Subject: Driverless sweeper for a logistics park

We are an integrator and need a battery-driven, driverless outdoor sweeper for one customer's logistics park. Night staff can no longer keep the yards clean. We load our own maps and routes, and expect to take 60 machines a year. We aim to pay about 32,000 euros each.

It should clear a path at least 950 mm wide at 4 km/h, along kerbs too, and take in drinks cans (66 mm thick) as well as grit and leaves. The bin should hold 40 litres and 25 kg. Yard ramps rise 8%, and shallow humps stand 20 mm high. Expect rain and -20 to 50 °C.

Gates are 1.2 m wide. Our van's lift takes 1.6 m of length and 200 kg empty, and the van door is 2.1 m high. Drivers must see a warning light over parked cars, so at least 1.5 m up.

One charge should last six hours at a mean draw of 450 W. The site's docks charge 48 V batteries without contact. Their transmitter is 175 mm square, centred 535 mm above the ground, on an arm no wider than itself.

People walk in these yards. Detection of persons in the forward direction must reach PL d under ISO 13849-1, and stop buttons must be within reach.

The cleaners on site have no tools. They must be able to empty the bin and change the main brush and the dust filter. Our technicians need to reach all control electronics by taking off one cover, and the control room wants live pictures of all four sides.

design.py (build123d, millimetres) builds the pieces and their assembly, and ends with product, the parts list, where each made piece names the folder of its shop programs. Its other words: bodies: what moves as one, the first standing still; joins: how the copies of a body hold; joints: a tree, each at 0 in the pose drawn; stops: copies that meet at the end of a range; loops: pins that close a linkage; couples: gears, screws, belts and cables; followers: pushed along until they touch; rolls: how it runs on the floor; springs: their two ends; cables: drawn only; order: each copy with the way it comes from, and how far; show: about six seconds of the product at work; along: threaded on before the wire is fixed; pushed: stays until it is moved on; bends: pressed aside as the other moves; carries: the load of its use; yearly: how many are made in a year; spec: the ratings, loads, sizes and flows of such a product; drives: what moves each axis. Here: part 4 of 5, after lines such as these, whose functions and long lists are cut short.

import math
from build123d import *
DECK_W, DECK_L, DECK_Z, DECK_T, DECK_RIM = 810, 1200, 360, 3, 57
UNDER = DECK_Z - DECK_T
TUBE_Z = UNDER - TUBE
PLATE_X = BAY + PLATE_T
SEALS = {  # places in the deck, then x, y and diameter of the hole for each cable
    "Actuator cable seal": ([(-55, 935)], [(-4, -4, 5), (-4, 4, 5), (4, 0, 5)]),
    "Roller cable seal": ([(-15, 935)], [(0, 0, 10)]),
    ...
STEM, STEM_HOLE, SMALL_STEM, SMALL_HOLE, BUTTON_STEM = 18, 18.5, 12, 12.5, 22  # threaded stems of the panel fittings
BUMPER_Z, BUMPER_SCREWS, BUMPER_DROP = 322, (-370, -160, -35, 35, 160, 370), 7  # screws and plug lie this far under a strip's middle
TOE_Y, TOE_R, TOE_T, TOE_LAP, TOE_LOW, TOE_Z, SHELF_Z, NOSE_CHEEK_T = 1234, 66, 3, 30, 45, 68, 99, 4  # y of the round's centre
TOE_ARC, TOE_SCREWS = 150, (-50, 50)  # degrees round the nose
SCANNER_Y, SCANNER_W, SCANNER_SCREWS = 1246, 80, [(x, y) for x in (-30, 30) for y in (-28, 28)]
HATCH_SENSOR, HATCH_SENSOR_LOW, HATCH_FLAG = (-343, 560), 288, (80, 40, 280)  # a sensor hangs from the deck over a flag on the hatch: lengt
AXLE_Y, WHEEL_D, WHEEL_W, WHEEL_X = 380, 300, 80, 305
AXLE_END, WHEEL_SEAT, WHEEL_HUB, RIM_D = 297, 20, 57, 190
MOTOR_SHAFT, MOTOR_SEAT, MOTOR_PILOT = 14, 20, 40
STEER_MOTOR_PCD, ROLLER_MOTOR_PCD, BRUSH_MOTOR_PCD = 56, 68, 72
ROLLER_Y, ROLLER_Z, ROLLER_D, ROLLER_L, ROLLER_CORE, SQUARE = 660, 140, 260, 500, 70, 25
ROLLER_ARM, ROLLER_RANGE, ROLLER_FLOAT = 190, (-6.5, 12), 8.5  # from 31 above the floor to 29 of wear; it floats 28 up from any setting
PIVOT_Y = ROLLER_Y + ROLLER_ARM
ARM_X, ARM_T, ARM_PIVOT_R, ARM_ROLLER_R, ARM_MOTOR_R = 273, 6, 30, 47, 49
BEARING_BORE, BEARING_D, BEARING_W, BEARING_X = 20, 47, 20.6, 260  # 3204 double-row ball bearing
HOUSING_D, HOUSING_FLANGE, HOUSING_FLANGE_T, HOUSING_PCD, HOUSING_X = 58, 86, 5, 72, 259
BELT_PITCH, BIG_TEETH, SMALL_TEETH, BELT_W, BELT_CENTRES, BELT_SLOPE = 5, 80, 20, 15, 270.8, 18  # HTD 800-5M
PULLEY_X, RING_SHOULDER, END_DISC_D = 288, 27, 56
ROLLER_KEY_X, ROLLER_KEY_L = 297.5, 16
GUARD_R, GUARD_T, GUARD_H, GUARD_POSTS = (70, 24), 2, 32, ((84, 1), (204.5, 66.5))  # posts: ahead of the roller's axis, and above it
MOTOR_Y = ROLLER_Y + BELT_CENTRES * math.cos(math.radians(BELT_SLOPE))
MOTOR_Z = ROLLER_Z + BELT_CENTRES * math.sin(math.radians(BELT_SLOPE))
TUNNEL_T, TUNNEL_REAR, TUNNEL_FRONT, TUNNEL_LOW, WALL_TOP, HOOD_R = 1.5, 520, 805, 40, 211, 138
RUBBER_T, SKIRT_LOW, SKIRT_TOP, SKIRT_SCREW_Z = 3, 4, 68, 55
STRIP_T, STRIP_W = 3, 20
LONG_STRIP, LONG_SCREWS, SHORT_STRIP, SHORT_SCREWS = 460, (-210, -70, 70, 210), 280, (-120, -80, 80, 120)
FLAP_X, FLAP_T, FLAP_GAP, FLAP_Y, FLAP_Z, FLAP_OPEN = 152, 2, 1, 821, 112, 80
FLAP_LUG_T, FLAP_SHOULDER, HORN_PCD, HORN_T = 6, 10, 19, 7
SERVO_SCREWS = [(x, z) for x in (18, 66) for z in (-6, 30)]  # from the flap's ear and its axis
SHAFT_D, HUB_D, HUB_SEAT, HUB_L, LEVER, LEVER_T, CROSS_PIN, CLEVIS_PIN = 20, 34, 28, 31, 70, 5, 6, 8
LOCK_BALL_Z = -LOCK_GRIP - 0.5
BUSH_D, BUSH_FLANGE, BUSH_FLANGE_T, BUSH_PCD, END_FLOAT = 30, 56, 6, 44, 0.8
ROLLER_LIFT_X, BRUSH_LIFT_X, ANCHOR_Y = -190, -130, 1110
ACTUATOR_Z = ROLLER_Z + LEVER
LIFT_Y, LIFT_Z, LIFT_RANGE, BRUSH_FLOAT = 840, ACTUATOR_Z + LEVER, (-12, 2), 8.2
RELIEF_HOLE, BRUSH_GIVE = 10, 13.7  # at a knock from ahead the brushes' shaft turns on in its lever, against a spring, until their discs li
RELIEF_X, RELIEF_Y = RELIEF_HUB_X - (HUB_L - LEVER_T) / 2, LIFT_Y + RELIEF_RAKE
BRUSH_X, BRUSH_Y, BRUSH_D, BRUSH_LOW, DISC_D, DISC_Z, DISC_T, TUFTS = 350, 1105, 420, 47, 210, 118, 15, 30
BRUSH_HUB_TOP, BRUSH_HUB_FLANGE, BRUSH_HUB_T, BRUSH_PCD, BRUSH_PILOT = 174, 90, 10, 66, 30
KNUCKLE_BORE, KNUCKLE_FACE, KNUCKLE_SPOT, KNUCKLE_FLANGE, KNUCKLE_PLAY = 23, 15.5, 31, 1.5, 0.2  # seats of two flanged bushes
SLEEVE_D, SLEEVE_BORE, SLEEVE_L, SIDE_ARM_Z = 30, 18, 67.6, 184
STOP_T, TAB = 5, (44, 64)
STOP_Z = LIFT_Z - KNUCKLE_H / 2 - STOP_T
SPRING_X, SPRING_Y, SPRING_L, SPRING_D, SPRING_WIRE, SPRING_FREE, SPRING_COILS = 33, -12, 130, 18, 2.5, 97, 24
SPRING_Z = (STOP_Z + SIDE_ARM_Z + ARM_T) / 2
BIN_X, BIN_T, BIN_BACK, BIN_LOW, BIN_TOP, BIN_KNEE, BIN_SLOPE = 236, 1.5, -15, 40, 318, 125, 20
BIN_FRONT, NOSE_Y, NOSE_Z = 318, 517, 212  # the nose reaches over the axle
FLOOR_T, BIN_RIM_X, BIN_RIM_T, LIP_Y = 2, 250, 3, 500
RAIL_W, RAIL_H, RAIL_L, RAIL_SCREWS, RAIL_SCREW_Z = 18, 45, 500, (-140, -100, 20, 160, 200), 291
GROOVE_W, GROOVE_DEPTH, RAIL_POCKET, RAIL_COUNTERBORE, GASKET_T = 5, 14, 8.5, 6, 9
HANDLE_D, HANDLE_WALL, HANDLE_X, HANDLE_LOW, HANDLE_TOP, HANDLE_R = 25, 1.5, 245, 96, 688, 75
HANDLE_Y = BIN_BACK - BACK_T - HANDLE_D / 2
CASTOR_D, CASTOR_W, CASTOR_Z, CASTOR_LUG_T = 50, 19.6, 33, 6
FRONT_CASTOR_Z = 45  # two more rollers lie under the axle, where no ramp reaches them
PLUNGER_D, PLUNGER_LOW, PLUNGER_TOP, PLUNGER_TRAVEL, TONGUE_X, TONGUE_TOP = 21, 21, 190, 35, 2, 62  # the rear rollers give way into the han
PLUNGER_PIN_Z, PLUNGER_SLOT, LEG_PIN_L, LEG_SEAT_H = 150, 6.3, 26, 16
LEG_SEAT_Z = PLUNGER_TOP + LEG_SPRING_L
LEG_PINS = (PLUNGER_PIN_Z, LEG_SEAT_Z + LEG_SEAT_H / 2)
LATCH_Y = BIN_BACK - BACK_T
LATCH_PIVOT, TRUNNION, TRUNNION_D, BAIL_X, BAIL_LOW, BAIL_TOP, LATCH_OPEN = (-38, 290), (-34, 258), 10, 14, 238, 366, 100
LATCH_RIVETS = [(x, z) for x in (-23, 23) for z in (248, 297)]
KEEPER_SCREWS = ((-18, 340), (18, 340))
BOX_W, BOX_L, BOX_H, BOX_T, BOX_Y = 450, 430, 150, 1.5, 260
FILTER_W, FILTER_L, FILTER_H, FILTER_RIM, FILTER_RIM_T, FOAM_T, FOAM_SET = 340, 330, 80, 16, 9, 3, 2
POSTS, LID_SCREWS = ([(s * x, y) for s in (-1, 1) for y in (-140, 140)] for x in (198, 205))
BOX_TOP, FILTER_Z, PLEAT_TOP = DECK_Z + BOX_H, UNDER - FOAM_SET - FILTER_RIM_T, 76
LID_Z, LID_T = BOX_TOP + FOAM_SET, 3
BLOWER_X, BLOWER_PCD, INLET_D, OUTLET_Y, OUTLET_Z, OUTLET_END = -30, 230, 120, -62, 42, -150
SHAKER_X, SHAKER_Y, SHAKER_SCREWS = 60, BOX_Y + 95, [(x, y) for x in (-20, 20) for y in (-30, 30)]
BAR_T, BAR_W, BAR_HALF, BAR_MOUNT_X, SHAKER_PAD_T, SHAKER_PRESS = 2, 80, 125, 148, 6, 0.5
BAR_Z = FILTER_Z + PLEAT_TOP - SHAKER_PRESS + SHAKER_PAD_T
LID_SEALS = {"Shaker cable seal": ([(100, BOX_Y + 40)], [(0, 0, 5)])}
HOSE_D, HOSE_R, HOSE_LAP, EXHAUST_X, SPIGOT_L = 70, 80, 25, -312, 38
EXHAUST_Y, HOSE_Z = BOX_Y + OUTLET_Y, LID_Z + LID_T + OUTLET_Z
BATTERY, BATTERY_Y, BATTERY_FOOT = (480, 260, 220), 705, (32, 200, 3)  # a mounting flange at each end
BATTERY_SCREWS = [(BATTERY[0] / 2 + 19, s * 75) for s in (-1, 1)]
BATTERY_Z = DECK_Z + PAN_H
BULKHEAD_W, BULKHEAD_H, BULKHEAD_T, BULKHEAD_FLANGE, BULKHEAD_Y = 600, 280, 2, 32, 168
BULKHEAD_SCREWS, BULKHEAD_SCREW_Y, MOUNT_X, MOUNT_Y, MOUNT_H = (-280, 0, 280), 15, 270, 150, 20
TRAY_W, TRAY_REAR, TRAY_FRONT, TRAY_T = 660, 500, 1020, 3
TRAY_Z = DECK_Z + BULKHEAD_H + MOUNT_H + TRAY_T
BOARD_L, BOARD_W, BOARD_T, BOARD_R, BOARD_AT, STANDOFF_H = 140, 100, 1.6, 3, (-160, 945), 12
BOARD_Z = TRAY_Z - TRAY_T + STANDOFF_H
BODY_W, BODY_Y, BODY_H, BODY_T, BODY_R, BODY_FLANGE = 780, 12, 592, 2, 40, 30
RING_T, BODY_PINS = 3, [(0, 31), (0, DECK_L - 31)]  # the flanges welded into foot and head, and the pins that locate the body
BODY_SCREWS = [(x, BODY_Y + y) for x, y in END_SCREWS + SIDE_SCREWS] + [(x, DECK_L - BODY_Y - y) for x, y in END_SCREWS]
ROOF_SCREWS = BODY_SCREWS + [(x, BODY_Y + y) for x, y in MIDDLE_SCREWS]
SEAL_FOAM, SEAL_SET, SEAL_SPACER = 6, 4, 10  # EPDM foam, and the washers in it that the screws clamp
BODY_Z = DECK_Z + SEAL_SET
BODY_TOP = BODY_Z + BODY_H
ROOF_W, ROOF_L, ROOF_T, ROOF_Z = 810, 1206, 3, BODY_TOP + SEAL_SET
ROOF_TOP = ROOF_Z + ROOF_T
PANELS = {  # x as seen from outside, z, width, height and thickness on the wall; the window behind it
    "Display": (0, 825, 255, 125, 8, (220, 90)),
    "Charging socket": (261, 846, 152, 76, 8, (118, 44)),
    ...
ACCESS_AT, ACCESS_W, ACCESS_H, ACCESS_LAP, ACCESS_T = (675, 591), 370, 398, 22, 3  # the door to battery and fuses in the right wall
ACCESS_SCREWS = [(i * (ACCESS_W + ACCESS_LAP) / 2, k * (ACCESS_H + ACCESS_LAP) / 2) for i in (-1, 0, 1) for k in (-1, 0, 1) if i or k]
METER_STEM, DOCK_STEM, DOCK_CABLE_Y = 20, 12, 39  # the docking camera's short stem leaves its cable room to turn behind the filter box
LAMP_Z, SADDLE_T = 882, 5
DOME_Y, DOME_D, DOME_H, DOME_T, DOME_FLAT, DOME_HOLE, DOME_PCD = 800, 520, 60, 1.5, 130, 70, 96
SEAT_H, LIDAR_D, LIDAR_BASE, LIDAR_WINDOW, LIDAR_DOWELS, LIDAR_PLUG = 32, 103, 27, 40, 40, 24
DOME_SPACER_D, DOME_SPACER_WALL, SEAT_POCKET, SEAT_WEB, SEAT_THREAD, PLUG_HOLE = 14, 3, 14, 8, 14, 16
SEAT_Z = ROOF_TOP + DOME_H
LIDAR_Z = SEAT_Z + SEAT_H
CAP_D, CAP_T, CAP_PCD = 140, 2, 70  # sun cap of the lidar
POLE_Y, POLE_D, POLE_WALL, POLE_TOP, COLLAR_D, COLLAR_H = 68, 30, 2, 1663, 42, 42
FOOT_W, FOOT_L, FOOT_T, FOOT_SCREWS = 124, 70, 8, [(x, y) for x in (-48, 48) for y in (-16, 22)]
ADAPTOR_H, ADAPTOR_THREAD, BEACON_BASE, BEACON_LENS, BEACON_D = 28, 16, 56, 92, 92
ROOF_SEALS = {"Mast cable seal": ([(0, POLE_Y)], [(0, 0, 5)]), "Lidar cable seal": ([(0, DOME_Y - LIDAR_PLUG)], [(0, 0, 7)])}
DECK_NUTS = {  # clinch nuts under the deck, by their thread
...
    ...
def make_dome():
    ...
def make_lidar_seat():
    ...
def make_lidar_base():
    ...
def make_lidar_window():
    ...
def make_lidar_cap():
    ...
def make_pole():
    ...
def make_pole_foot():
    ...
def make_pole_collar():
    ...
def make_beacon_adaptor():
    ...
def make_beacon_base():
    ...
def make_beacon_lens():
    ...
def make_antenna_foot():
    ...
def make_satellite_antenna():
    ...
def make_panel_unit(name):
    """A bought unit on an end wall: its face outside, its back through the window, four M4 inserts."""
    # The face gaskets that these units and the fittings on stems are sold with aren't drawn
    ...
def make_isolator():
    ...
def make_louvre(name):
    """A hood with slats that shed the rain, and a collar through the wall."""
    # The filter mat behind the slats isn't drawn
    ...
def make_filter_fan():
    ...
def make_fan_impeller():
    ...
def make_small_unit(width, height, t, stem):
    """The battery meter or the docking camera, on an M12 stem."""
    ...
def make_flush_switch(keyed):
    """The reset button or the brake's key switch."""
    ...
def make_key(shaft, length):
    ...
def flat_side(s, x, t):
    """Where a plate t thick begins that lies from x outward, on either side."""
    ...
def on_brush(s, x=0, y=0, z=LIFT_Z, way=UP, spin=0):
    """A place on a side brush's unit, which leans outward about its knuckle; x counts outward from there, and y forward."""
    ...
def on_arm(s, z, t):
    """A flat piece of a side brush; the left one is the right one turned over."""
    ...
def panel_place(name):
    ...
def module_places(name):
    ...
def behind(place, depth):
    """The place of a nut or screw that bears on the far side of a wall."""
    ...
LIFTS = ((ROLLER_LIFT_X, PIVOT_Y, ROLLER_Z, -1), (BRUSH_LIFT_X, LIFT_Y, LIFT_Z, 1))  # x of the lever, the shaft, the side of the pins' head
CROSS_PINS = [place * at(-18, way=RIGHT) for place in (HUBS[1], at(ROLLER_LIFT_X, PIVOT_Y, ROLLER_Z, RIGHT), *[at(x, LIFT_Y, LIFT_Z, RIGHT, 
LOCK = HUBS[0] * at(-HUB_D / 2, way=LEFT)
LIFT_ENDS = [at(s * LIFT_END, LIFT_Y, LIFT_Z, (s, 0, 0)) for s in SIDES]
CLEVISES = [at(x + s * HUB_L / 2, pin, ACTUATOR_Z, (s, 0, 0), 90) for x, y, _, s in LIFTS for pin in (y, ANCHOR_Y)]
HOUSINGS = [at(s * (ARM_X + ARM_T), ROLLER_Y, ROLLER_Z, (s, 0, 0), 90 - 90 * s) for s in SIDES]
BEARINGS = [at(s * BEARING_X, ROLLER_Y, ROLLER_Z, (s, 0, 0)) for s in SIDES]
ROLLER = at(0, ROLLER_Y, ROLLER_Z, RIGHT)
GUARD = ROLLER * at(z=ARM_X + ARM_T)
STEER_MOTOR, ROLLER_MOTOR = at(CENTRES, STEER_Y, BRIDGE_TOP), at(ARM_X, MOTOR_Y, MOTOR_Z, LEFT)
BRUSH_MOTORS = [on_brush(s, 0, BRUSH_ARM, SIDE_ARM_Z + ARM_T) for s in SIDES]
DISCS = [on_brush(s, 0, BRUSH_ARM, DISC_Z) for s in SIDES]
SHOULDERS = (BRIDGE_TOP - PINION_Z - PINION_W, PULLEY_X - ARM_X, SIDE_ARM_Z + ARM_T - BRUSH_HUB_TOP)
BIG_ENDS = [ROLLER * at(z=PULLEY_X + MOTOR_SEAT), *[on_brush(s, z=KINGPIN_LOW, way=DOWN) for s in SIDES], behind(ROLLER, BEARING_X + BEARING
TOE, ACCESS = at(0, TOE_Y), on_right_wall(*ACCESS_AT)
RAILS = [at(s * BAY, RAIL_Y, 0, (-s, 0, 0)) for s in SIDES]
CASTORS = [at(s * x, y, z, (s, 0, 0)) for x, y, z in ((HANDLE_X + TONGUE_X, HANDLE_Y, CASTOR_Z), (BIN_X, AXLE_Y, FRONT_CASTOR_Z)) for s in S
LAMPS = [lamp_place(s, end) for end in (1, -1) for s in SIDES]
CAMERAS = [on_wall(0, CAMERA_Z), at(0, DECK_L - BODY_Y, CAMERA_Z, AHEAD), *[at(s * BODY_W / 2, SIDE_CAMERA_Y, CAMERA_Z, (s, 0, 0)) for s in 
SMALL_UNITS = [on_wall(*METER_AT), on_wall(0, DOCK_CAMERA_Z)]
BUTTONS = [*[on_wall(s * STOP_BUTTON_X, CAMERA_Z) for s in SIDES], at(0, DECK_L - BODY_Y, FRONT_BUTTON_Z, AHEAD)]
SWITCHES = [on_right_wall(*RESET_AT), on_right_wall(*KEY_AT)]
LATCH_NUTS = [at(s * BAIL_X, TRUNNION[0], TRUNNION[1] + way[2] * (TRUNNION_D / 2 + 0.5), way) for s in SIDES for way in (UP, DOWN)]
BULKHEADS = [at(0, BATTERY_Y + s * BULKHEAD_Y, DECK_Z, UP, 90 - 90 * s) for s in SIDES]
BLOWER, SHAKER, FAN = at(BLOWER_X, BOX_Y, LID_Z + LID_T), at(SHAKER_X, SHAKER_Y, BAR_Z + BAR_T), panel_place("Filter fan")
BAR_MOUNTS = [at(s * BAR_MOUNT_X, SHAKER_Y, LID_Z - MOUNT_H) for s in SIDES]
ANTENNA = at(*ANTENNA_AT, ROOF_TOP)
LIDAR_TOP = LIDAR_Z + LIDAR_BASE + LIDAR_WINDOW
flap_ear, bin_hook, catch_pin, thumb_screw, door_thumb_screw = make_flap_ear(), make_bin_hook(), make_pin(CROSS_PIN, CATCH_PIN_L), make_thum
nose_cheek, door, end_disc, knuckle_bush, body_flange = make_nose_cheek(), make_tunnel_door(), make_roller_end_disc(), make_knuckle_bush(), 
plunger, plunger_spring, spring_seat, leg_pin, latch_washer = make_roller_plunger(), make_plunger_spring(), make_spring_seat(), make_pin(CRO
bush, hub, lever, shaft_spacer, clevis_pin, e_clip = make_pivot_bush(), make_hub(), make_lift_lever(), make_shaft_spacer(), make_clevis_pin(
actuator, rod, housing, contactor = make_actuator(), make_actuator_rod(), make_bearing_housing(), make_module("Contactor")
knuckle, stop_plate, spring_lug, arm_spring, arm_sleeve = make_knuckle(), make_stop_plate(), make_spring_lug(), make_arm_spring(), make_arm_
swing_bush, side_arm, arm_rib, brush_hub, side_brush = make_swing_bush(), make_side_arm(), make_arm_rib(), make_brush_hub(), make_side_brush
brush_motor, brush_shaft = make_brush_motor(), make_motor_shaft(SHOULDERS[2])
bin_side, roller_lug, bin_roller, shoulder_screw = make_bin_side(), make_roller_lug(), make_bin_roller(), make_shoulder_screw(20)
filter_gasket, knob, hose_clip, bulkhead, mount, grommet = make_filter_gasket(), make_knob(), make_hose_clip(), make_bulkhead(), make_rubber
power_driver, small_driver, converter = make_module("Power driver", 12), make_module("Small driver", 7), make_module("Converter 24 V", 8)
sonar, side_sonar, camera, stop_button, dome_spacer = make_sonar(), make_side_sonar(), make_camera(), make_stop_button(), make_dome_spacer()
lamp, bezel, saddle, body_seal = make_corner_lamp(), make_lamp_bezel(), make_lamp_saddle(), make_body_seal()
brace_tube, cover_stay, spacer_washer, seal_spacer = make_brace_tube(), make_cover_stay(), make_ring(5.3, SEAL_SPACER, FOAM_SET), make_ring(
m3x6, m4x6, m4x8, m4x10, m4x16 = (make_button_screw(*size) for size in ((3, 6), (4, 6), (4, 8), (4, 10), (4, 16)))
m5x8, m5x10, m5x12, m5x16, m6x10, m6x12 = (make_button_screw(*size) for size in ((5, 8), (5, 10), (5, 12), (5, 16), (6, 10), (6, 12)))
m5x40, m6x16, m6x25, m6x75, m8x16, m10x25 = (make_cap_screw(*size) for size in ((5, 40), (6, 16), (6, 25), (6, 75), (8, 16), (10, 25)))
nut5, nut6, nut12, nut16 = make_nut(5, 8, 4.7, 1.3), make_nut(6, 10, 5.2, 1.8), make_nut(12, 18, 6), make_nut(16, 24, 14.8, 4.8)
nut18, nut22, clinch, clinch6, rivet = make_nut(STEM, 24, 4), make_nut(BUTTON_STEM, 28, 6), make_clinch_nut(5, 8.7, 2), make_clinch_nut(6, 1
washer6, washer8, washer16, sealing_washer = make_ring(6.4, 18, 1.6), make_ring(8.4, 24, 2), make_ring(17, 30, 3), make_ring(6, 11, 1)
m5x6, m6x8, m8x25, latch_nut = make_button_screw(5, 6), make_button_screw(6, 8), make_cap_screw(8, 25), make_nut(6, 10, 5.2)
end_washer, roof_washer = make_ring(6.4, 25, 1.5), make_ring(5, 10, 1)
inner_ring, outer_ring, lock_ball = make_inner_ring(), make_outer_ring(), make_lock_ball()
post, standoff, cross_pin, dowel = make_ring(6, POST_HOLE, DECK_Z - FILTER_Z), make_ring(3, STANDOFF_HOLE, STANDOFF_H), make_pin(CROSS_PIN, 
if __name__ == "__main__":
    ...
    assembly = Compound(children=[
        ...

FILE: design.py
        at(ROLLER_LIFT_X, PIVOT_Y, ROLLER_Z, RIGHT, -ROLLER_FLOAT / 2) * make_float_hub(),  # Float hub-1
        at(BRUSH_LIFT_X, LIFT_Y, LIFT_Z, RIGHT, (BRUSH_FLOAT - BRUSH_GIVE) / 2) * make_relief_hub(),  # Relief hub-1
        at(RELIEF_X - LEVER_T / 2, LIFT_Y, LIFT_Z, RIGHT) * make_spring_lever(),  # Spring lever-1
        at(RELIEF_X, RELIEF_Y, ACTUATOR_Z, AHEAD) * make_relief_spring(),  # Relief spring-1
        LOCK * make_lock_pin(),  # Lock pin-1
        *[LOCK * at(s * (CROSS_PIN / 2 - 0.8), 0, LOCK_BALL_Z) * lock_ball for s in SIDES],  # Lock ball
        *[at(x + flat_side(s, HUB_L / 2 - LEVER_T, LEVER_T), y, z, RIGHT, 180 * (z > ACTUATOR_Z)) * lever for x, y, z, _ in LIFTS for s in SIDES],  # Lift lever
        *[place * cross_pin for place in CROSS_PINS],  # Cross pin
        *[at(x, ANCHOR_Y, ACTUATOR_Z, BACK) * actuator for x, *_ in LIFTS],  # Lift actuator
        *[at(x, y, ACTUATOR_Z, BACK) * rod for x, y, *_ in LIFTS],  # Actuator rod
        *[place * clevis_pin for place in CLEVISES],  # Clevis pin
        *[place * at(z=-HUB_L - 1.02) * e_clip for place in CLEVISES],  # E-clip

        at(-ARM_X - ARM_T, PIVOT_Y, ROLLER_Z, RIGHT) * make_idler_arm(),  # Idler arm-1
        at(ARM_X, PIVOT_Y, ROLLER_Z, RIGHT) * make_drive_arm(),  # Drive arm-1
        *[place * housing for place in HOUSINGS],  # Bearing housing
        *[place * at(x, y, HOUSING_FLANGE_T) * m6x10 for place in HOUSINGS for x, y in circle_of(HOUSING_PCD, 3)],  # Housing screw
        *[place * inner_ring for place in BEARINGS],  # Roller bearing inner ring
        *[place * outer_ring for place in BEARINGS],  # Roller bearing outer ring
        at(0, ROLLER_Y, ROLLER_Z, LEFT) * make_idler_stub(),  # Idler stub-1
        ROLLER * make_drive_stub(),  # Drive stub-1
        ROLLER * make_roller_brush(),  # Roller brush-1
        *[at(s * ROLLER_L / 2, ROLLER_Y, ROLLER_Z, (s, 0, 0)) * end_disc for s in SIDES],  # Roller end disc
        ROLLER * at(z=BEARING_X + BEARING_W) * make_pulley_spacer(),  # Pulley spacer-1
        ROLLER * at(z=ROLLER_KEY_X) * make_key(BEARING_BORE, ROLLER_KEY_L),  # Roller key-1
        ROLLER * at(z=PULLEY_X) * make_pulley(BIG_TEETH, BEARING_BORE),  # Roller pulley-1
        ROLLER_MOTOR * make_roller_motor(),  # Roller motor-1
        ROLLER_MOTOR * make_motor_shaft(SHOULDERS[1]),  # Roller motor shaft-1
        *[behind(ROLLER_MOTOR * at(x, y), ARM_T) * m6x16 for x, y in circle_of(ROLLER_MOTOR_PCD, 4, 45)],  # Roller motor screw
        at(PULLEY_X, MOTOR_Y, MOTOR_Z, RIGHT, 180) * make_pulley(SMALL_TEETH, MOTOR_SHAFT),  # Motor pulley-1
        ROLLER * at(z=PULLEY_X + (MOTOR_SEAT - BELT_W) / 2, spin=BELT_SLOPE) * make_belt(),  # Belt-1
        GUARD * make_belt_guard(),  # Belt guard-1
        *[GUARD * at(x, y, GUARD_H) * m5x40 for x, y in GUARD_POSTS],  # Guard screw
        *[place * washer8 for place in BIG_ENDS],  # Retaining washer
        *[place * at(z=2) * m8x16 for place in BIG_ENDS],  # Retaining screw

        *[at(s * (ARM_X - END_FLOAT / 2), LIFT_Y, LIFT_Z, (s, 0, 0)) * shaft_spacer for s in SIDES],  # Shaft spacer
        *[on_brush(s, spin=90 - 90 * s) * knuckle for s in SIDES],  # Knuckle
        *[at(s * BRUSH_X + k * KNUCKLE_FACE, LIFT_Y, LIFT_Z, (-k, 0, 0)) * knuckle_bush for s in SIDES for k in SIDES],  # Knuckle bush
        *[place * end_washer for place in LIFT_ENDS],  # Lift shaft washer
        *[place * at(z=1.5) * m6x8 for place in LIFT_ENDS],  # Lift shaft screw
        *[on_arm(s, STOP_Z, STOP_T) * stop_plate for s in SIDES],  # Stop plate
        *[on_brush(s, SPRING_X, SPRING_Y + y, SPRING_Z, way, spin) * spring_lug for y, way, spin in ((0, BACK, 180), (SPRING_L, AHEAD, 0)) for s in SIDES],  # Spring lug
        *[on_brush(s, SPRING_X, SPRING_Y, SPRING_Z, AHEAD) * arm_spring for s in SIDES],  # Arm spring
        *[on_brush(s, z=SIDE_ARM_Z) * arm_sleeve for s in SIDES],  # Arm sleeve
        *[on_brush(s, z=z, way=way) * swing_bush for s in SIDES for z, way in ((SIDE_ARM_Z, UP), (SIDE_ARM_Z + SLEEVE_L, DOWN))],  # Swing bush
        *[on_arm(s, SIDE_ARM_Z, ARM_T) * side_arm for s in SIDES],  # Side arm
        *[on_brush(s, z=SIDE_ARM_Z + ARM_T, way=RIGHT) * at(z=-STOP_T / 2) * arm_rib for s in SIDES],  # Arm rib
        *[place * brush_motor for place in BRUSH_MOTORS],  # Brush motor
        *[place * brush_shaft for place in BRUSH_MOTORS],  # Brush motor shaft
        *[behind(place * at(x, y), ARM_T) * m5x16 for place in BRUSH_MOTORS for x, y in circle_of(BRUSH_MOTOR_PCD, 4, 45)],  # Brush motor screw
        *[place * at(z=DISC_T) * brush_hub for place in DISCS],  # Brush hub
        *[place * side_brush for place in DISCS],  # Side brush
        *[place * at(x, y, 0, DOWN) * m6x25 for place in DISCS for x, y in circle_of(BRUSH_PCD, 3, 60)],  # Brush screw

        RAILS[0] * make_left_bin_rail(),  # Left bin rail-1
        RAILS[1] * make_right_bin_rail(),  # Right bin rail-1
        *[place * at(-s * x, RAIL_SCREW_Z, RAIL_W - RAIL_COUNTERBORE) * m4x16 for s, place in zip(SIDES, RAILS) for x in RAIL_SCREWS],  # Rail screw
        at(z=TUBE_Z - GASKET_T) * make_bin_gasket(),  # Bin gasket-1
        at() * make_bin_floor(),  # Bin floor-1

        *[at(flat_side(s, BIN_X - BIN_T, BIN_T), way=RIGHT) * bin_side for s in SIDES],  # Bin side
        at() * make_bin_back(),  # Bin back-1
        at(z=BIN_TOP) * make_bin_rim(),  # Bin rim-1
        at(0, LIP_Y, NOSE_Z + FLOOR_T) * make_bin_lip(),  # Bin lip-1
        *[at(x, LIP_Y, NOSE_Z, DOWN) * m5x16 for x in LONG_SCREWS],  # Lip screw
        *[at(x, LIP_Y, NOSE_Z + FLOOR_T + RUBBER_T + STRIP_T) * nut5 for x in LONG_SCREWS],  # Lip nut
        at(0, HANDLE_Y, 0, BACK) * make_handle(),  # Handle-1
        *[at(s * HANDLE_X, HANDLE_Y, 0, UP, 90 - 90 * s) * plunger for s in SIDES],  # Roller plunger
        *[at(s * HANDLE_X, HANDLE_Y, PLUNGER_TOP) * plunger_spring for s in SIDES],  # Plunger spring
        *[at(s * HANDLE_X, HANDLE_Y, LEG_SEAT_Z) * spring_seat for s in SIDES],  # Spring seat
        *[at(s * HANDLE_X - LEG_PIN_L / 2, HANDLE_Y, LEG_PINS[0], RIGHT) * leg_pin for s in SIDES],  # Leg pin
        *[at(s * (HANDLE_X - LEG_PIN_L / 2), HANDLE_Y, LEG_PINS[1], (s, 0, 0)) * catch_pin for s in SIDES],  # Catch pin
        *[at(flat_side(s, BIN_X, CASTOR_LUG_T), AXLE_Y, FRONT_CASTOR_Z, RIGHT) * roller_lug for s in SIDES],  # Roller lug
        *[place * at(z=-CASTOR_W - 0.2) * bin_roller for place in CASTORS],  # Bin roller
        *[behind(place, 20) * shoulder_screw for place in CASTORS],  # Shoulder screw
        at() * make_latch_base(),  # Latch base-1
        at() * make_latch_lever(),  # Latch lever-1
        *[at(0, *LATCH_PIVOT, (s, 0, 0)) * latch_washer for s in SIDES],  # Latch washer
        at() * make_latch_grip(),  # Latch grip-1
        at() * make_latch_trunnion(),  # Latch trunnion-1
        *[place * latch_nut for place in LATCH_NUTS],  # Latch nut
        at() * make_latch_bail(),  # Latch bail-1
        *[at(x, LATCH_Y - 3, z, BACK) * rivet for x, z in LATCH_RIVETS],  # Latch rivet
        at() * make_latch_keeper(),  # Latch keeper-1
        at() * make_keeper_cushion(),  # Keeper cushion-1
        *[at(x, -3, z, BACK) * m5x8 for x, z in KEEPER_SCREWS],  # Keeper screw

        *[at(x, BOX_Y + y, DECK_Z, DOWN) * post for x, y in POSTS],  # Stop post
        *[at(0, BOX_Y, z - FOAM_T) * filter_gasket for z in (UNDER, LID_Z)],  # Filter gasket
        at(0, BOX_Y, FILTER_Z) * make_filter(),  # Filter-1
        at(0, BOX_Y, FILTER_Z - LID_T) * make_filter_frame(),  # Filter frame-1
        *[at(x, BOX_Y + y, FILTER_Z - LID_T, DOWN) * knob for x, y in POSTS],  # Cover knob
        at(0, BOX_Y, LID_Z) * make_filter_cover(),  # Filter cover-1
        *[at(x, BOX_Y + y, BOX_TOP - BOX_T, DOWN) * clinch for x, y in LID_SCREWS],  # Box nut
        *[at(x, BOX_Y + y, LID_Z + LID_T) * m5x10 for x, y in LID_SCREWS],  # Box screw
        at(*LID_SEALS["Shaker cable seal"][0][0], LID_Z + LID_T) * make_cable_seal("Shaker cable seal"),  # Shaker cable seal-1
        BLOWER * make_blower(),  # Blower-1
        BLOWER * make_impeller(),  # Blower impeller-1
        SHAKER * make_shaker(),  # Shaker motor-1
        at(0, SHAKER_Y, BAR_Z) * make_shaker_bar(),  # Shaker bar-1
        at(0, SHAKER_Y, BAR_Z - SHAKER_PAD_T) * make_shaker_pad(),  # Shaker pad-1
        *[behind(SHAKER * at(x, y), BAR_T) * m5x10 for x, y in SHAKER_SCREWS],  # Shaker screw
        *[end * m6x10 for place in BAR_MOUNTS for end in (behind(place, BAR_T), place * at(z=MOUNT_H + LID_T))],  # Shaker mount screw
        *[behind(BLOWER * at(x, y), LID_T) * m5x10 for x, y in circle_of(BLOWER_PCD, 4)],  # Filter cover screw
        at(EXHAUST_X, EXHAUST_Y, HOSE_Z) * make_hose(),  # Exhaust hose-1
        *[place * hose_clip for place in (at(BLOWER_X + OUTLET_END + 8, EXHAUST_Y, HOSE_Z, RIGHT, 90), at(EXHAUST_X, EXHAUST_Y, UNDER + SPIGOT_L - 17, UP, 90))],  # Hose clip

        at(0, BATTERY_Y, BATTERY_Z) * make_battery(),  # Battery-1
        *[at(x, BATTERY_Y + y, BATTERY_Z + BATTERY_FOOT[2]) * knob for x, y in BATTERY_SCREWS],  # Battery knob
        *[place * bulkhead for place in BULKHEADS],  # Bulkhead
        at(-BULKHEAD_W / 2, BATTERY_Y, DECK_Z, RIGHT) * make_bulkhead_web(),  # Bulkhead web-1
        *[place * at(x, BULKHEAD_SCREW_Y, BULKHEAD_T) * m5x8 for place in BULKHEADS for x in BULKHEAD_SCREWS],  # Bulkhead screw
        *[place * mount for place in (*[at(x, y, DECK_Z + BULKHEAD_H) for x, y in MOUNTS], *BAR_MOUNTS)],  # Rubber mount
        *[at(x, y, z, way) * m6x10 for z, way in ((DECK_Z + BULKHEAD_H - BULKHEAD_T, DOWN), (TRAY_Z, UP)) for x, y in MOUNTS],  # Mount screw
        at(z=TRAY_Z) * make_electronics_tray(),  # Electronics tray-1
        *[place * contactor for place in module_places("Contactor")],  # Contactor
        *[place * make_module("Supply fuse block") for place in module_places("Supply fuse block")],  # Supply fuse block
        *[place * make_module("Fuse block") for place in module_places("Fuse block")],  # Fuse block
        *[place * converter for place in module_places("Converter 24 V")],  # Converter 24 V
        *[place * converter for place in module_places("Converter 12 V")],  # Converter 12 V
        *[place * power_driver for place in module_places("Power driver")],  # Power driver
        *[place * make_module("Computer", 16) for place in module_places("Computer")],  # Computer
        *[place * small_driver for place in module_places("Small driver")],  # Small driver
        *[place * make_module("Safety relay") for place in module_places("Safety relay")],  # Safety relay
        *[place * make_module("Sensor hub") for place in module_places("Sensor hub")],  # Sensor hub
        *[place * make_module("Inertial unit") for place in module_places("Inertial unit")],  # Inertial unit
        *[place * make_module("Ethernet switch") for place in module_places("Ethernet switch")],  # Ethernet switch
        *[place * make_module("Lidar interface") for place in module_places("Lidar interface")],  # Lidar interface
        *[place * make_module("Router") for place in module_places("Router")],  # Router
        *[at(x, y, TRAY_Z - TRAY_T, DOWN) * m4x8 for x, y in MODULE_SCREWS],  # Module screw
        *[at(x, y, TRAY_Z - TRAY_T) * standoff for x, y in STANDOFFS],  # Board standoff
        at(*BOARD_AT, BOARD_Z) * make_controller_board(),  # Controller board-1
        *[at(x, y, BOARD_Z + BOARD_T) * m3x6 for x, y in STANDOFFS],  # Board screw

        at(0, BODY_Y, BODY_Z) * make_rear_body(),  # Rear body-1
        at(0, DECK_L - BODY_Y, BODY_Z, UP, 180) * make_front_body(),  # Front body-1
        *[at(z=z) * body_flange for z in (BODY_Z, BODY_TOP - RING_T)],  # Body flange
        *[at(x, y, BODY_Z + RING_T) * clinch for x, y in BODY_SCREWS],  # Body nut
        *[at(x, y, UNDER, DOWN) * m5x16 for x, y in BODY_SCREWS],  # Body screw
        *[at(x, y, UNDER) * dowel for x, y in BODY_PINS],  # Body pin
        *[at(x, y, BODY_TOP - RING_T, DOWN) * clinch for x, y in ROOF_SCREWS],  # Roof nut
        panel_place("Display") * make_panel_unit("Display"),  # Display-1
        panel_place("Charging socket") * make_panel_unit("Charging socket"),  # Charging socket-1
        panel_place("Charging pad") * make_panel_unit("Charging pad"),  # Charging pad-1
        panel_place("Depth camera") * make_panel_unit("Depth camera"),  # Depth camera-1
        FAN * make_filter_fan(),  # Filter fan-1
        FAN * make_fan_impeller(),  # Fan impeller-1
        panel_place("Air outlet") * make_louvre("Air outlet"),  # Air outlet-1
        panel_place("Isolator") * make_isolator(),  # Isolator-1
        *[behind(panel_place(name) * at(x, y), BODY_T) * m4x6 for name in PANELS for x, y in panel_screws(name)],  # Panel screw
        *[place * camera for place in CAMERAS],  # Camera
        SMALL_UNITS[0] * make_small_unit(46, 28, 6, METER_STEM),  # Battery meter-1
        SMALL_UNITS[1] * make_small_unit(30, 32, 12, DOCK_STEM),  # Docking camera-1
        *[behind(place, BODY_T) * nut12 for place in CAMERAS + SMALL_UNITS],  # Camera nut
        *[place * stop_button for place in BUTTONS],  # Emergency stop button
        SWITCHES[0] * make_flush_switch(False),  # Reset button-1
        SWITCHES[1] * make_flush_switch(True),  # Brake key switch-1
        *[behind(place, BODY_T) * nut22 for place in BUTTONS + SWITCHES],  # Button nut
        *[behind(ACCESS * at(x, y), BODY_T) * clinch for x, y in ACCESS_SCREWS],  # Battery door nut
        ACCESS * make_door_seal(),  # Door seal-1
        ACCESS * at(z=SEAL_SET) * make_battery_door(),  # Battery door-1
        *[ACCESS * at(x, y, SEAL_SET + ACCESS_T) * thumb_screw for x, y in ACCESS_SCREWS],  # Battery door screw
        *[place * at(z=SADDLE_T) * lamp for place in LAMPS],  # Corner lamp
        *[place * bezel for place in LAMPS],  # Lamp bezel
        *[place * saddle for place in LAMPS],  # Lamp saddle

        *[at(0, DECK_L / 2, z) * body_seal for z in (DECK_Z, BODY_TOP)],  # Body seal
        *[at(x, BOX_Y + y, BOX_TOP) * spacer_washer for x, y in LID_SCREWS],  # Spacer washer
        *[place * at(x, y) * seal_spacer for place, spots in ((at(z=DECK_Z), BODY_SCREWS), (at(z=BODY_TOP), ROOF_SCREWS), (ACCESS, ACCESS_SCREWS)) for x, y in spots],  # Seal spacer
        at(z=ROOF_Z) * make_roof(),  # Roof-1
        at(z=ROOF_Z - ROOF_T) * make_roof_doubler(),  # Roof doubler-1
        at(*ROOF_SEALS["Mast cable seal"][0][0], ROOF_Z, DOWN) * make_cable_seal("Mast cable seal"),  # Mast cable seal-1
        at(*ROOF_SEALS["Lidar cable seal"][0][0], ROOF_Z, DOWN) * make_cable_seal("Lidar cable seal"),  # Lidar cable seal-1
        *[at(x, y, ROOF_TOP) * roof_washer for x, y in ROOF_SCREWS],  # Roof washer
        *[at(x, y, ROOF_TOP + 1) * m5x16 for x, y in ROOF_SCREWS],  # Roof screw
        *[at(x, y, ROOF_TOP) * dome_spacer for x, y in circle_of(DOME_PCD, 4, 45, (0, DOME_Y))],  # Dome spacer
        at(0, DOME_Y, ROOF_TOP) * make_dome(),  # Dome-1
        at(0, DOME_Y, SEAT_Z) * make_lidar_seat(),  # Lidar seat-1
        *[at(x, y, ROOF_Z, DOWN) * sealing_washer for x, y in circle_of(DOME_PCD, 4, 45, (0, DOME_Y))],  # Sealing washer
        *[at(x, y, ROOF_Z - 1, DOWN) * m6x75 for x, y in circle_of(DOME_PCD, 4, 45, (0, DOME_Y))],  # Dome screw
        *[at(s * LIDAR_DOWELS, DOME_Y, LIDAR_Z - 8) * dowel for s in SIDES],  # Lidar pin
        at(0, DOME_Y, LIDAR_Z) * make_lidar_base(),  # Lidar base-1
        at(0, DOME_Y, LIDAR_Z + LIDAR_BASE) * make_lidar_window(),  # Lidar window-1
        at(0, DOME_Y, LIDAR_Z - SEAT_WEB, DOWN) * m6x16,  # Lidar screw-1
        at(0, DOME_Y, LIDAR_TOP) * make_lidar_cap(),  # Lidar cap-1
        *[at(x, y, LIDAR_TOP + CAP_T) * m3x6 for x, y in circle_of(CAP_PCD, 3, 90, (0, DOME_Y))],  # Cap screw
        ANTENNA * make_antenna_foot(),  # Antenna foot-1
        ANTENNA * at(z=12) * make_satellite_antenna(),  # Satellite antenna-1
        at(0, POLE_Y, ROOF_TOP) * make_pole_foot(),  # Pole foot-1
        at(0, POLE_Y, ROOF_TOP + FOOT_T) * make_pole(),  # Pole-1
        at(0, POLE_Y, ROOF_TOP + FOOT_T) * make_pole_collar(),  # Pole collar-1
        *[at(x, POLE_Y + y, ROOF_Z - ROOF_T, DOWN) * m6x12 for x, y in FOOT_SCREWS],  # Foot screw
        at(0, POLE_Y, POLE_TOP) * make_beacon_adaptor(),  # Beacon adaptor-1
        at(0, POLE_Y, POLE_TOP + ADAPTOR_H) * make_beacon_base(),  # Beacon base-1
        at(0, POLE_Y, POLE_TOP + ADAPTOR_H + BEACON_BASE) * make_beacon_lens(),  # Beacon lens-1
    ])


# The product


def n(name, *numbers):
    return [f"{name}-{k}" for k in numbers or (1,)]


def span(name, last, first=1):
    return n(name, *range(first, last + 1))


def one(*names):
    return [f"{name}-1" for name in names]


def made(name, material, finish, **more):
    return {name: {"folder": name.lower().replace(" ", "_"), "material": material, "finish": finish, **more}}


def bought(name, what, finish=None, grams=None, threads=None, **more):
    return {name: {"bought": what, **{key: value for key, value in (("finish", finish), ("grams", grams), ("threads", threads)) if value}, **more}}


def tapped(d, spots, low, high):
    return [{"male": False, "d": d, "pitch": PITCH[d], "from": [x, y, low], "to": [x, y, high]} for x, y in spots]


def stud(d, low, high):
    return [{"male": True, "d": d, "pitch": PITCH[d], "from": [0, 0, high], "to": [0, 0, low]}]


def module(name, what, finish, grams):
    return bought(name, what, finish, grams, tapped(4, module_screws(name), 0, 8))


def panel(name, what, finish, grams):
    return bought(name, what, finish, grams, tapped(4, panel_screws(name), 0, 6))


def motor(name, what, grams, pcd, screw, shoulder):
    end = 0.5 - shoulder - MOTOR_SEAT
    return {**bought(name, what, "black paint", grams - 100, tapped(screw, circle_of(pcd, 4, 45), 0, 12)), **bought(name + " shaft", what, "steel", 100, tapped(6, [(0, 0)], end, end + 14))}


def contact_strip(name, rail, screws, grams):
    threads = [{"male": False, "d": 5, "pitch": PITCH[5], "from": middle(place), "to": middle(place * at(z=10))} for place in screws]
    return bought(name, f"safety contact strip on an aluminium rail {rail}, two channels", "black plastic", grams, threads)


def shoulder(name, length, grams):
    return bought(name, f"shoulder screw ISO 7379 8 x {length}, M6, thread lock", "stainless steel", grams, stud(6, -length - SHOULDER_THREAD, -length))


def put(names, way=None, travel=40, then=(), **more):
    """A step of the order; then: further moves on its way out."""
    if then:
        return {"put": names, "path": [[travel * v for v in way], *map(list, then)], **more}
    return {"put": names, **({"from": list(way), "travel": travel} if way else {}), **more}


def group(name, way, travel, *steps, **more):
    return [{"group": name, "steps": [s for step in steps for s in (step if isinstance(step, list) else [step])]}, put(["@" + name], way, travel, **more)]


def out_of(place, sign=1):
    return [round(sign * v, 4) for v in Plane(place).z_dir]


def middle(place):
    return [round(v, 3) for v in place.position]


def hinge(name, on, moves, point, axis, span=None, **more):
    return {"name": name, "type": "hinge", "on": on, "moves": moves, "at": list(point), "axis": list(axis), **({"range": list(span)} if span else {}), **more}


S235, S355, DC01, C45, AL_SHEET, AL_BAR = "mild steel S235", "structural steel S355", "steel DC01", "steel C45", "aluminium 5052-H32", "aluminium 6061-T6"
FREE_CUT, ACETAL, EPDM = "free-cutting steel 11SMnPb30", "acetal (POM)", "rubber EPDM"
BLACK, WHITE, ZINC = "black paint", "#e4e7ec paint", "zinc steel"
TRANSAXLE = "transaxle gear motor 48 V 500 W 2000 rpm 2.4 N m, 25:1 with differential, encoder, and a spring brake with hand release on the motor shaft"
REAR_WHEEL, FRONT_WHEEL = "solid rubber wheel 300 x 80, 20 mm keyed bore", "elastic rubber wheel 200 x 60 with two sealed ball bearings and axle sleeve"
TAPER = "tapered roller bearing 30206, 30 x 62 x 17.25"
ROLLER_BEARING = "double-row angular contact ball bearing 3204-2RS C3, 20 x 47 x 20.6"
LOCK_PIN = "ball lock pin 6 x 35 with push button"
ACTUATOR = "linear actuator 24 V 30 W, 750 N, 50 mm stroke, self-locking, potentiometer and limit switches, IP65"
LATCH = "zinc plated steel toggle latch with pivoted, threaded U-bolt, friction pivot and red grip, 3 kN"
KEEPER = "zinc plated steel keeper hook with a polyurethane cushion of 95 Shore A, for the toggle latch, made to drawing"
BLOWER_UNIT = "centrifugal blower with brushless motor 48 V 120 W 2800 rpm, built-in driver and Hall encoder"
FAN_UNIT = "filter fan with brushless motor 24 V 7 W 2800 rpm, 100 m3/h, rain louvre, filter mat and finger guard, IP55"
SERVO_UNIT = "geared servo motor 48 V 20 W without driver, 3 N m at 30 rpm, absolute encoder, IP67"
LIDAR, GNSS, BEACON = "16-beam lidar 12 V 10 W, Ethernet, IP67", "combined satellite and mobile antenna with M18 stem", "LED beacon 24 V 5 W with M20 stem, thread lock"
SCREWS = {
    "ISO7380 M3x6": ("Board screw", "Cap screw"),
    "ISO7380 M4x6": ("Panel screw",),
    "ISO7380 M4x8": ("Encoder screw", "Module screw", "Horn screw"),
    "ISO7380 M4x10": ("Bush screw", "Scanner screw"),
    "ISO7380 M4x16": ("Rail screw",),
    "ISO7380 M5x6": ("Door screw",),
    "ISO7380 M5x8": ("Keeper screw", "Cover screw", "Bulkhead screw", "Servo screw"),
    "ISO7380 M5x10": ("Skirt screw", "Outer stay screw", "Contact strip screw", "Steering motor screw", "Filter cover screw", "Shaker screw", "Box screw"),
    "ISO7380 M5x12": ("Inner stay screw",),
    "ISO7380 M5x16": ("Brush motor screw", "Lip screw", "Body screw", "Roof screw"),
    "ISO7380 M6x8": ("Lift shaft screw",),
    "ISO7380 M6x10": ("Mount screw", "Shaker mount screw", "Housing screw"),
    "ISO7380 M6x12": ("Bridge screw", "Shaft end screw", "Foot screw"),
    "ISO4762 M5x40": ("Guard screw",),
    "ISO4762 M6x16": ("Roller motor screw", "Lidar screw"),
    "ISO4762 M6x25": ("Brush screw",),
    "ISO4762 M6x75": ("Dome screw",),
    "ISO4762 M8x16": ("Retaining screw",),
    "ISO4762 M8x25": ("Head screw",),
    "ISO4762 M10x25": ("Axle screw",),
    "ISO4762 M12x100": ("Front axle screw",),
    "ISO7040 M5": ("Lip nut",),
    "ISO7040 M6": ("Flap nut",),
    "ISO7040 M12": ("Front axle nut",),
    "ISO7040 M16": ("Wheel nut",),
    "ISO4035 M12, thread lock": ("Camera nut",),
    "ISO4035 M20x1.5, thread lock": ("Steering nut",),
    "ISO7089 M16": ("Wheel washer",),
    "CLINCH M5": ("Deck nut", "Keeper nut", "Skirt nut", "Cover nut", "Roof nut", "Body nut", "Box nut", "Hatch nut", "Battery door nut"),
    "CLINCH M6": ("Large deck nut", "Tray nut"),
    "STANDOFF M6x14": ("Stop post",),
    "STANDOFF M3x12": ("Board standoff",),
    "RIVET 4x5": ("Latch rivet",),
    "DIN6799 6": ("E-clip",),
    "ISO2338 10x35": ("Stop pin",),
}

PIECES = {name: piece for entry in (
    *[made(name, S235, BLACK) for name in (
        "Deck", "Chassis plate", "Axle pad", "Actuator lug", "Tunnel hood", "Tunnel wall", "Filter box", "Exhaust spigot", "Battery tray", "Battery guide", "Bin hook",
        "Nose cheek", "Nose band", "Nose plate", "Tunnel door", "Litter flap", "Flap ear", "Flap lug", "Float hub", "Relief hub", "Spring lever", "Spring anchor",
        "Fork crown", "Fork cheek", "Hub", "Lift lever", "Idler arm", "Drive arm", "Spring lug", "Arm sleeve", "Side arm",
        "Bin floor", "Bin side", "Bin back", "Handle", "Roller lug", "Pole", "Pole foot", "Pole collar")],
    made("Beacon adaptor", S235, BLACK, threads=tapped(20, [(0, 0)], ADAPTOR_H, ADAPTOR_H - ADAPTOR_THREAD)),
    *[made(name, DC01, BLACK) for name in ("Left cover", "Right cover", "Roller hatch", "Hatch flag")],
    *[made(name, AL_SHEET, WHITE) for name in ("Rear body", "Front body", "Body flange", "Battery door")],
    *[made(name, S235, ZINC) for name in ("Long clamp strip", "Short clamp strip", "Shaker bar", "Steering bridge", "Shaft spacer")],
    *[made(name, S355, BLACK) for name in ("Long tube", "Cross tube", "Brace tube", "Head plate", "Knuckle", "Stop plate", "Arm rib", "Bin rim")],
    made("Steering shaft", "alloy steel 42CrMo4", BLACK),
    *[made(name, C45, ZINC) for name in ("Roller pivot shaft", "Brush lift shaft", "Drive stub", "Idler stub")],
    *[made(name, C45, "blackened steel") for name in ("Steering gear", "Steering pinion")],
    *[made(name, FREE_CUT, ZINC) for name in ("Bearing housing", "Pulley spacer", "Roller end disc")],
    *[made(name, AL_BAR, "aluminium") for name in ("Head tube", "Dome spacer", "Cover stay", "Spring seat")],
    *[made(name, AL_BAR, "black anodised aluminium") for name in ("Brush hub", "Roller plunger")],
    made("Lidar seat", AL_BAR, BLACK),
    *[made(name, AL_SHEET, "aluminium") for name in ("Filter cover", "Filter frame", "Bulkhead", "Bulkhead web", "Electronics tray", "Roof doubler", "Lidar cap")],
    made("Roof", AL_SHEET, "#3a3a3c paint"),
    made("Dome", AL_SHEET, BLACK),
    *[made(name, ACETAL, "black plastic") for name in ("Pivot bush", "Left bin rail", "Right bin rail")],
    made("Bin roller", ACETAL, "#e8e4d8 plastic"),
    *[made(name, EPDM, "black rubber") for name in ("Cross skirt", "Side skirt", "Bin lip", "Shaker pad")],
    *[made(name, "foam", "black foam") for name in ("Bin gasket", "Filter gasket", "Body seal", "Door seal")],
    made("Slot felt", "felt", "dark grey felt"),
    *[made(name, "PA12", "black plastic") for name in ("Lamp bezel", "Lamp saddle", "Belt guard")],
    *[made(name, "stainless steel 304", "stainless steel") for name in ("Arm spring", "Plunger spring")],
    made("Relief spring", "spring steel", ZINC),
    made("Controller board", "FR4", "green"),
    *[bought(name, size + ", thread lock" * name.endswith("screw")) for size, names in SCREWS.items() for name in names],
    bought("Stem nut", "thin nut M18 x 1, thread lock", "stainless steel", 8, tapped(STEM, [(0, 0)], 0, 4)),
    bought("Button nut", "ring nut M22 x 1.5", "black plastic", 3, tapped(BUTTON_STEM, [(0, 0)], 0, 6)),
    bought("Shaft end washer", "large washer DIN 9021 M6", ZINC, 3),
    bought("Retaining washer", "large washer DIN 9021 M8", ZINC, 6),
    bought("Lift shaft washer", "mudguard washer 6.4 x 25 x 1.5", "stainless steel", 5),
    bought("Spacer washer", "spacer washer 5.3 x 10 x 2", "stainless steel", 1),
    bought("Seal spacer", "spacer washer 5.3 x 10 x 4", "stainless steel", 2),
    bought("Sealing washer", "self-centring bonded seal M6, steel ring with an NBR lip", ZINC, 0.4),
    bought("Roof washer", "self-centring bonded seal M5, steel ring with an NBR lip", ZINC, 0.3),
    bought("Shaft seal", "rotary shaft seal DIN 3760 40 x 62 x 7", "black rubber", 20, material="rubber NBR"),
    bought("Encoder magnet", "diametric magnet in a brass carrier 12 x 6", "brass", 5),
    bought("Cross pin", "spring pin DIN 1481 6 x 36", "stainless steel", 5),
    bought("Leg pin", "spring pin DIN 1481 6 x 26", "stainless steel", 4),
    bought("Catch pin", "spring pin DIN 1481 6 x 40", "stainless steel", 6),
    *[bought(name, "spring pin ISO 8752 4 x 12", "stainless steel", 1) for name in ("Bridge pin", "Lidar pin", "Body pin")],
    bought("Clevis pin", "grooved clevis pin 8 x 35, zinc plated steel", ZINC, 17),
    bought("Steering key", "parallel key DIN 6885 A 6 x 6 x 20", "steel", 5),
    bought("Roller key", "parallel key DIN 6885 A 6 x 6 x 16", "steel", 4),
    shoulder("Shoulder screw", 20, 14), shoulder("Flap screw", FLAP_SHOULDER, 10),
    bought("Lock pin", LOCK_PIN, "stainless steel", 22), bought("Lock ball", LOCK_PIN, "stainless steel", 0.1),
    bought("Door thumb screw", "knurled thumb screw DIN 464 M5 x 6 with a nylon patch", "stainless steel", 15, stud(5, -6, 0)),
    *[bought(name, "flat knurled thumb screw M5 x 12 with a nylon patch", "blackened steel", 11, stud(5, -12, 0)) for name in ("Hatch screw", "Battery door screw")],
    bought("Swing bush", "acetal flanged plain bearing 16 x 18 x 17", "dark grey plastic", 2, material=ACETAL),
    bought("Knuckle bush", "acetal flanged plain bearing 20 x 23 x 11", "dark grey plastic", 3, material=ACETAL),
    bought("Grommet", "rubber grommet for a 25 hole in 3 mm sheet", "black rubber", 4, material=EPDM),
    *[bought(name, f"membrane cable gland for a 25 hole in 3 mm sheet, {len(ways)}-way, IP66", "black rubber", 5, material=EPDM) for name, (_, ways) in (SEALS | LID_SEALS | ROOF_SEALS).items()],
    bought("Transaxle", TRANSAXLE, "aluminium", 10400),
    bought("Half shaft", TRANSAXLE, "steel", 800, stud(16, WHEEL_HUB - 2, WHEEL_HUB + 23)),
    bought("Wheel rim", REAR_WHEEL, BLACK, 1500),
    bought("Tyre", REAR_WHEEL, "black rubber", 3000),
    bought("Front wheel", FRONT_WHEEL, "black rubber", 1700),
    bought("Front wheel sleeve", FRONT_WHEEL, "steel", 130),
    bought("Steering bearing cone", TAPER, "steel", 150),
    bought("Steering bearing cup", TAPER, "steel", 85),
    bought("Roller bearing inner ring", ROLLER_BEARING, "steel", 75), bought("Roller bearing outer ring", ROLLER_BEARING, "steel", 85),
    bought("Steering encoder", "two-channel absolute magnetic safety encoder 14 bit, PL d, 5 V SSI and 24 V analogue outputs", "black plastic", 70),
    motor("Steering motor", "brushless gear motor 48 V 100 W 3000 rpm, planetary 25:1, Hall encoder", 2000, STEER_MOTOR_PCD, 5, SHOULDERS[0]),
    motor("Roller motor", "brushless motor 48 V 400 W 1800 rpm 2.1 N m, Hall encoder, IP65", 3600, ROLLER_MOTOR_PCD, 6, SHOULDERS[1]),
    motor("Brush motor", "brushless gear motor 48 V 90 W 2750 rpm, 25:1, Hall encoder, IP65", 1900, BRUSH_MOTOR_PCD, 5, SHOULDERS[2]),
    bought("Lift actuator", ACTUATOR, "aluminium", 850),
    bought("Actuator rod", ACTUATOR, "stainless steel", 150),
    bought("Flap servo", SERVO_UNIT, "black anodised aluminium", 380, [{"male": False, "d": 5, "pitch": PITCH[5], "from": [TUNNEL_FRONT - FLAP_Y, y, z], "to": [TUNNEL_FRONT - FLAP_Y + 9, y, z]} for z, y in SERVO_SCREWS]),
    bought("Servo horn", SERVO_UNIT, "stainless steel", 45, tapped(4, circle_of(HORN_PCD, 3), 0, HORN_T)),
    bought("Roller pulley", "timing pulley HTD 5M, 80 teeth, 20 mm keyed bore", "aluminium", 450),
    bought("Motor pulley", "timing pulley HTD 5M, 20 teeth, 14 mm keyed bore", "steel", 90),
    bought("Belt", "toothed belt HTD 800-5M-15", "black rubber", 45, material="rubber CR"),
    bought("Roller brush", "roller brush 260 x 500, nylon tufts, with a 25 square bore", "#202020 plastic", 2200, material="PA6"),
    bought("Side brush", "side brush 420, nylon tufts on a 210 disc", "#1c1c1c plastic", 900, material="PA6"),
    bought("Latch base", LATCH, ZINC, 105),
    bought("Latch lever", LATCH, ZINC, 70),
    bought("Latch washer", LATCH, "stainless steel", 0.4, material="spring steel", flexible=True),
    bought("Latch grip", LATCH, "#b01e28 plastic", 20),
    bought("Latch trunnion", LATCH, ZINC, 22),
    bought("Latch nut", LATCH, ZINC, 2.4, tapped(6, [(0, 0)], 0, 5.2)),
    bought("Latch bail", LATCH, ZINC, 62, [{"male": True, "d": 6, "pitch": PITCH[6], "from": [s * BAIL_X, TRUNNION[0], BAIL_LOW + 50], "to": [s * BAIL_X, TRUNNION[0], BAIL_LOW]} for s in SIDES]),
    bought("Latch keeper", KEEPER, ZINC, 80),
    bought("Keeper cushion", KEEPER, "black rubber", 1, material="TPU"),
    bought("Filter", "pleated polyester panel filter 340 x 330 x 80, 1.7 m2", "#e8e4d0 plastic", 900),
    *[bought(name, "star knob 32 with M6 x 12 stud", "black plastic", 14, stud(6, -12, 0)) for name in ("Cover knob", "Battery knob")],
    bought("Blower", BLOWER_UNIT, "dark grey plastic", 1700, tapped(5, circle_of(BLOWER_PCD, 4), 0, 10)),
    bought("Blower impeller", BLOWER_UNIT, "grey plastic", 400),
    bought("Shaker motor", "vibration motor 24 V 30 W with suppression capacitor", "#2858a0 paint", 800, tapped(5, SHAKER_SCREWS, 0, 10)),
    bought("Exhaust hose", "flexible duct hose 70", "black rubber", 160, material="TPU"),
    bought("Hose clip", "worm drive hose clip 60 to 80", "stainless steel", 25),
    bought("Battery", "lithium iron phosphate battery 48 V 75 Ah with protection board (BMS) on CAN, thermistors, a heater that the board feeds from the charger, and 60 A main fuse, in a steel case with plug, handles and mounting flanges", "#28466e paint", 35000),
    bought("Rubber mount", "rubber mount 25 x 20 with two M6 steel inserts", "black rubber", 28, tapped(6, [(0, 0)], 0, 9) + tapped(6, [(0, 0)], MOUNT_H, MOUNT_H - 9)),
    module("Contactor", "DC contactor 48 V 100 A with mirror contact, precharge resistor, 24 V coil with diode", "black plastic", 400),
    module("Supply fuse block", "fuse block 58 V with a 100 A feed-through, four ways, with return bar", "black plastic", 200),
    module("Fuse block", "fuse block 58 V, eight ways, with return bar", "black plastic", 250),
    module("Converter 24 V", "DC-DC converter 48 V to 24 V 10 A, fused", "aluminium", 400),
    module("Converter 12 V", "DC-DC converter 48 V to 12 V 10 A, fused", "aluminium", 400),
    module("Power driver", "brushless motor driver 48 V 30 A, CAN, brake output, safe torque off, safe speed and direction", "black anodised aluminium", 650),
    module("Computer", "fanless computer 12 V 35 W with CAN, RS485, camera inputs and satellite receiver", "black anodised aluminium", 1700),
    module("Small driver", "brushless motor driver 48 V 6 A, CAN, safe torque off and ready contact", "black anodised aluminium", 180),
    module("Safety relay", "configurable two-channel safety relay 24 V, PL e, with contactor monitoring, analogue inputs, 6 A outputs and Ethernet", "yellow plastic", 520),
    module("Sensor hub", "RS485 hub 12 V, twelve ports", "dark grey plastic", 180),
    module("Inertial unit", "inertial measurement unit 12 V, CAN", "#c86414 paint", 60),
    module("Ethernet switch", "five-port Ethernet switch 12 V 3 W", "dark grey paint", 220),
    module("Lidar interface", "interface box of the lidar: 12 V 3 A fused input, Ethernet socket, and one lead to the lidar that carries both", "dark grey plastic", 110),
    module("Router", "mobile router 12 V 5 W with antenna socket", "dark grey paint", 260),
    panel("Display", "touch display 10 inch, 12 V 6 W, IP65", "#101214 plastic", 650),
    panel("Charging socket", "flush charging socket 48 V 30 A with interlock contact, behind a tinted flap, IP65", "#16121a plastic", 220),
    panel("Isolator", "battery isolator switch 48 V 100 A with lockable knob, IP66", "#c82020 plastic", 300),
    bought("Reset button", "reset button 22 mm, 24 V, IP66", "#2858c0 plastic", 35, stud(BUTTON_STEM, -16, 0)),
    bought("Brake key switch", "key switch 22 mm, 24 V, two contacts, IP66", "black plastic", 55, stud(BUTTON_STEM, -16, 0)),
    panel("Charging pad", "inductive charging receiver 175 x 175 with ferrite shield and rectifier, 48 V 15 A, CAN, IP65", "#c4c6c0 plastic", 1300),
    panel("Filter fan", FAN_UNIT, "light grey plastic", 480), bought("Fan impeller", FAN_UNIT, "black plastic", 70),
    panel("Air outlet", "outlet filter 180 x 180 with rain louvre and filter mat, IP55", "light grey plastic", 250),
    panel("Depth camera", "stereo depth camera 5 V 3 W, IP65", "black plastic", 250),
    bought("Camera", "bullet camera 12 V 1 W with M12 stem", "black plastic", 25, stud(SMALL_STEM, -22, 0)),
    bought("Battery meter", "battery meter 48 V with M12 stem", "#10282c plastic", 30, stud(SMALL_STEM, -METER_STEM, 0)),
    bought("Docking camera", "docking camera 12 V 1 W with M12 stem", "black plastic", 35, stud(SMALL_STEM, -DOCK_STEM, 0)),
    bought("Emergency stop button", "emergency stop button 22 mm, two normally closed contacts", "#d02838 plastic", 50, stud(BUTTON_STEM, -16, 0)),
    bought("Corner lamp", "LED turn lamp 24 V 1 W with M18 stem", "#e6e6ea plastic", 25, stud(STEM, -26, 0)),
    bought("Ultrasonic sensor", "ultrasonic sensor 12 V, M18, RS485", "#e0e0dc plastic", 25, stud(STEM, -18, 0)),
    bought("Side ultrasonic sensor", "wide-beam ultrasonic sensor 12 V, M18, RS485", "black plastic", 35, stud(STEM, -14, 0)),
    contact_strip("Contact strip", f"{DECK_W} long", [at(x, 0, -BUMPER_DROP, AHEAD) for x in BUMPER_SCREWS], 520),
    contact_strip("Low contact strip", f"that is bent to radius {TOE_R}", [on_toe(angle) for angle in TOE_SCREWS], 130),
    bought("Safety scanner", "outdoor safety laser scanner 24 V 4 W, 275 degrees, 3 m protective field, PL d, IP65", "yellow plastic", 350, tapped(4, SCANNER_SCREWS, 0, 8)),
    bought("Bin sensor", "inductive safety sensor 24 V, M18, 12 mm range, two channels, PL d, IP67", "stainless steel", 70, stud(STEM, BIN_X + 5 - PLATE_X, 0)),
    bought("Hatch sensor", "inductive safety sensor 24 V, M18 with a 72 mm stem, 12 mm range, two channels, PL d, IP67", "stainless steel", 120, stud(STEM, HATCH_SENSOR_LOW - DECK_Z, 0)),
    bought("Lidar base", LIDAR, "aluminium", 480, tapped(6, [(0, 0)], 0, 12)),
    bought("Lidar window", LIDAR, "#14180f plastic", 350, tapped(3, circle_of(CAP_PCD, 3, 90), LIDAR_WINDOW, LIDAR_WINDOW - 6)),
    bought("Antenna foot", GNSS, "black plastic", 120, stud(STEM, -14, 0)),
    bought("Satellite antenna", GNSS, "white plastic", 130),
    bought("Beacon base", BEACON, "#a8aaa4 plastic", 160, stud(20, -12, 0)),
    bought("Beacon lens", BEACON, "#c8142d plastic", 110),
) for name, piece in entry.items()}

CABLE_SEALS = [copy for name, (spots, _) in SEALS.items() for copy in span(name, len(spots))]
DECK_CLINCHES = span("Deck nut", len(DECK_NUTS[5])) + span("Large deck nut", len(DECK_NUTS[6]))
HANDS = (("left", 1, -1), ("right", 2, 1))  # name, number of the copy, sign of x
BODIES = {
    "frame": one("Deck"),
    **{f"{hand} wheel": [f"{name}-{k}" for name in ("Half shaft", "Wheel rim", "Tyre", "Wheel washer", "Wheel nut")] for hand, k, _ in HANDS},
    "fork": one("Fork crown", "Steering shaft", "Front wheel sleeve", "Front axle screw", "Front axle nut", "Steering key", "Steering gear", "Stop pin", "Steering nut", "Encoder magnet")
    + span("Fork cheek", 2) + span("Steering bearing cone", 2),
    "front wheel": one("Front wheel"),
    "pinion": one("Steering motor shaft", "Steering pinion", "Shaft end washer", "Shaft end screw"),
    "roller lever": one("Float hub", "Clevis pin", "E-clip") + span("Lift lever", 2),
    "roller arms": one("Roller pivot shaft", "Idler arm", "Drive arm", "Roller motor", "Belt", "Belt guard", "Lock pin") + span("Lock ball", 2) + span("Hub", 2) + span("Cross pin", 2)
    + span("Bearing housing", 2) + span("Housing screw", 6) + span("Roller bearing outer ring", 2) + span("Roller motor screw", 4) + span("Guard screw", 2),
    "roller": one("Drive stub", "Idler stub", "Roller brush", "Pulley spacer", "Roller key", "Roller pulley") + span("Roller end disc", 2) + span("Roller bearing inner ring", 2)
    + n("Retaining washer", 1, 4) + n("Retaining screw", 1, 4),
    "roller rotor": one("Roller motor shaft", "Motor pulley") + n("Shaft end washer", 2) + n("Shaft end screw", 2),
    "flap": one("Litter flap", "Servo horn", "Flap screw", "Flap nut") + span("Flap ear", 2) + span("Horn screw", 3) + n("Cross skirt", 2) + n("Long clamp strip", 3)
    + span("Skirt screw", 16, 13) + span("Skirt nut", 16, 13),
    "brush lever": one("Relief hub") + n("Lift lever", 3, 4) + n("Clevis pin", 3) + n("E-clip", 3),
    "brush carrier": one("Brush lift shaft", "Spring lever", "Relief spring") + n("Hub", 3) + span("Cross pin", 6, 3) + span("Shaft spacer", 2) + span("Lift shaft washer", 2) + span("Lift shaft screw", 2),
    **{f"{hand} knuckle": [f"{name}-{k}" for name in ("Knuckle", "Stop plate", "Spring lug", "Arm spring")] + span("Knuckle bush", 2 * k, 2 * k - 1) + n("Retaining washer", k + 1)
       + n("Retaining screw", k + 1) for hand, k, _ in HANDS},
    **{f"{hand} arm": [f"{name}-{k}" for name in ("Arm sleeve", "Side arm", "Arm rib", "Brush motor")] + n("Spring lug", k + 2) + span("Swing bush", 2 * k, 2 * k - 1)
       + span("Brush motor screw", 4 * k, 4 * k - 3) for hand, k, _ in HANDS},
    **{f"{hand} brush": [f"{name}-{k}" for name in ("Brush motor shaft", "Brush hub", "Side brush")] + n("Shaft end washer", k + 2) + n("Shaft end screw", k + 2)
       + span("Brush screw", 3 * k, 3 * k - 2) for hand, k, _ in HANDS},
    "roller actuator": n("Lift actuator", 1), "roller rod": n("Actuator rod", 1), "brush actuator": n("Lift actuator", 2), "brush rod": n("Actuator rod", 2),
    "impeller": one("Blower impeller"), "fan": one("Fan impeller"),
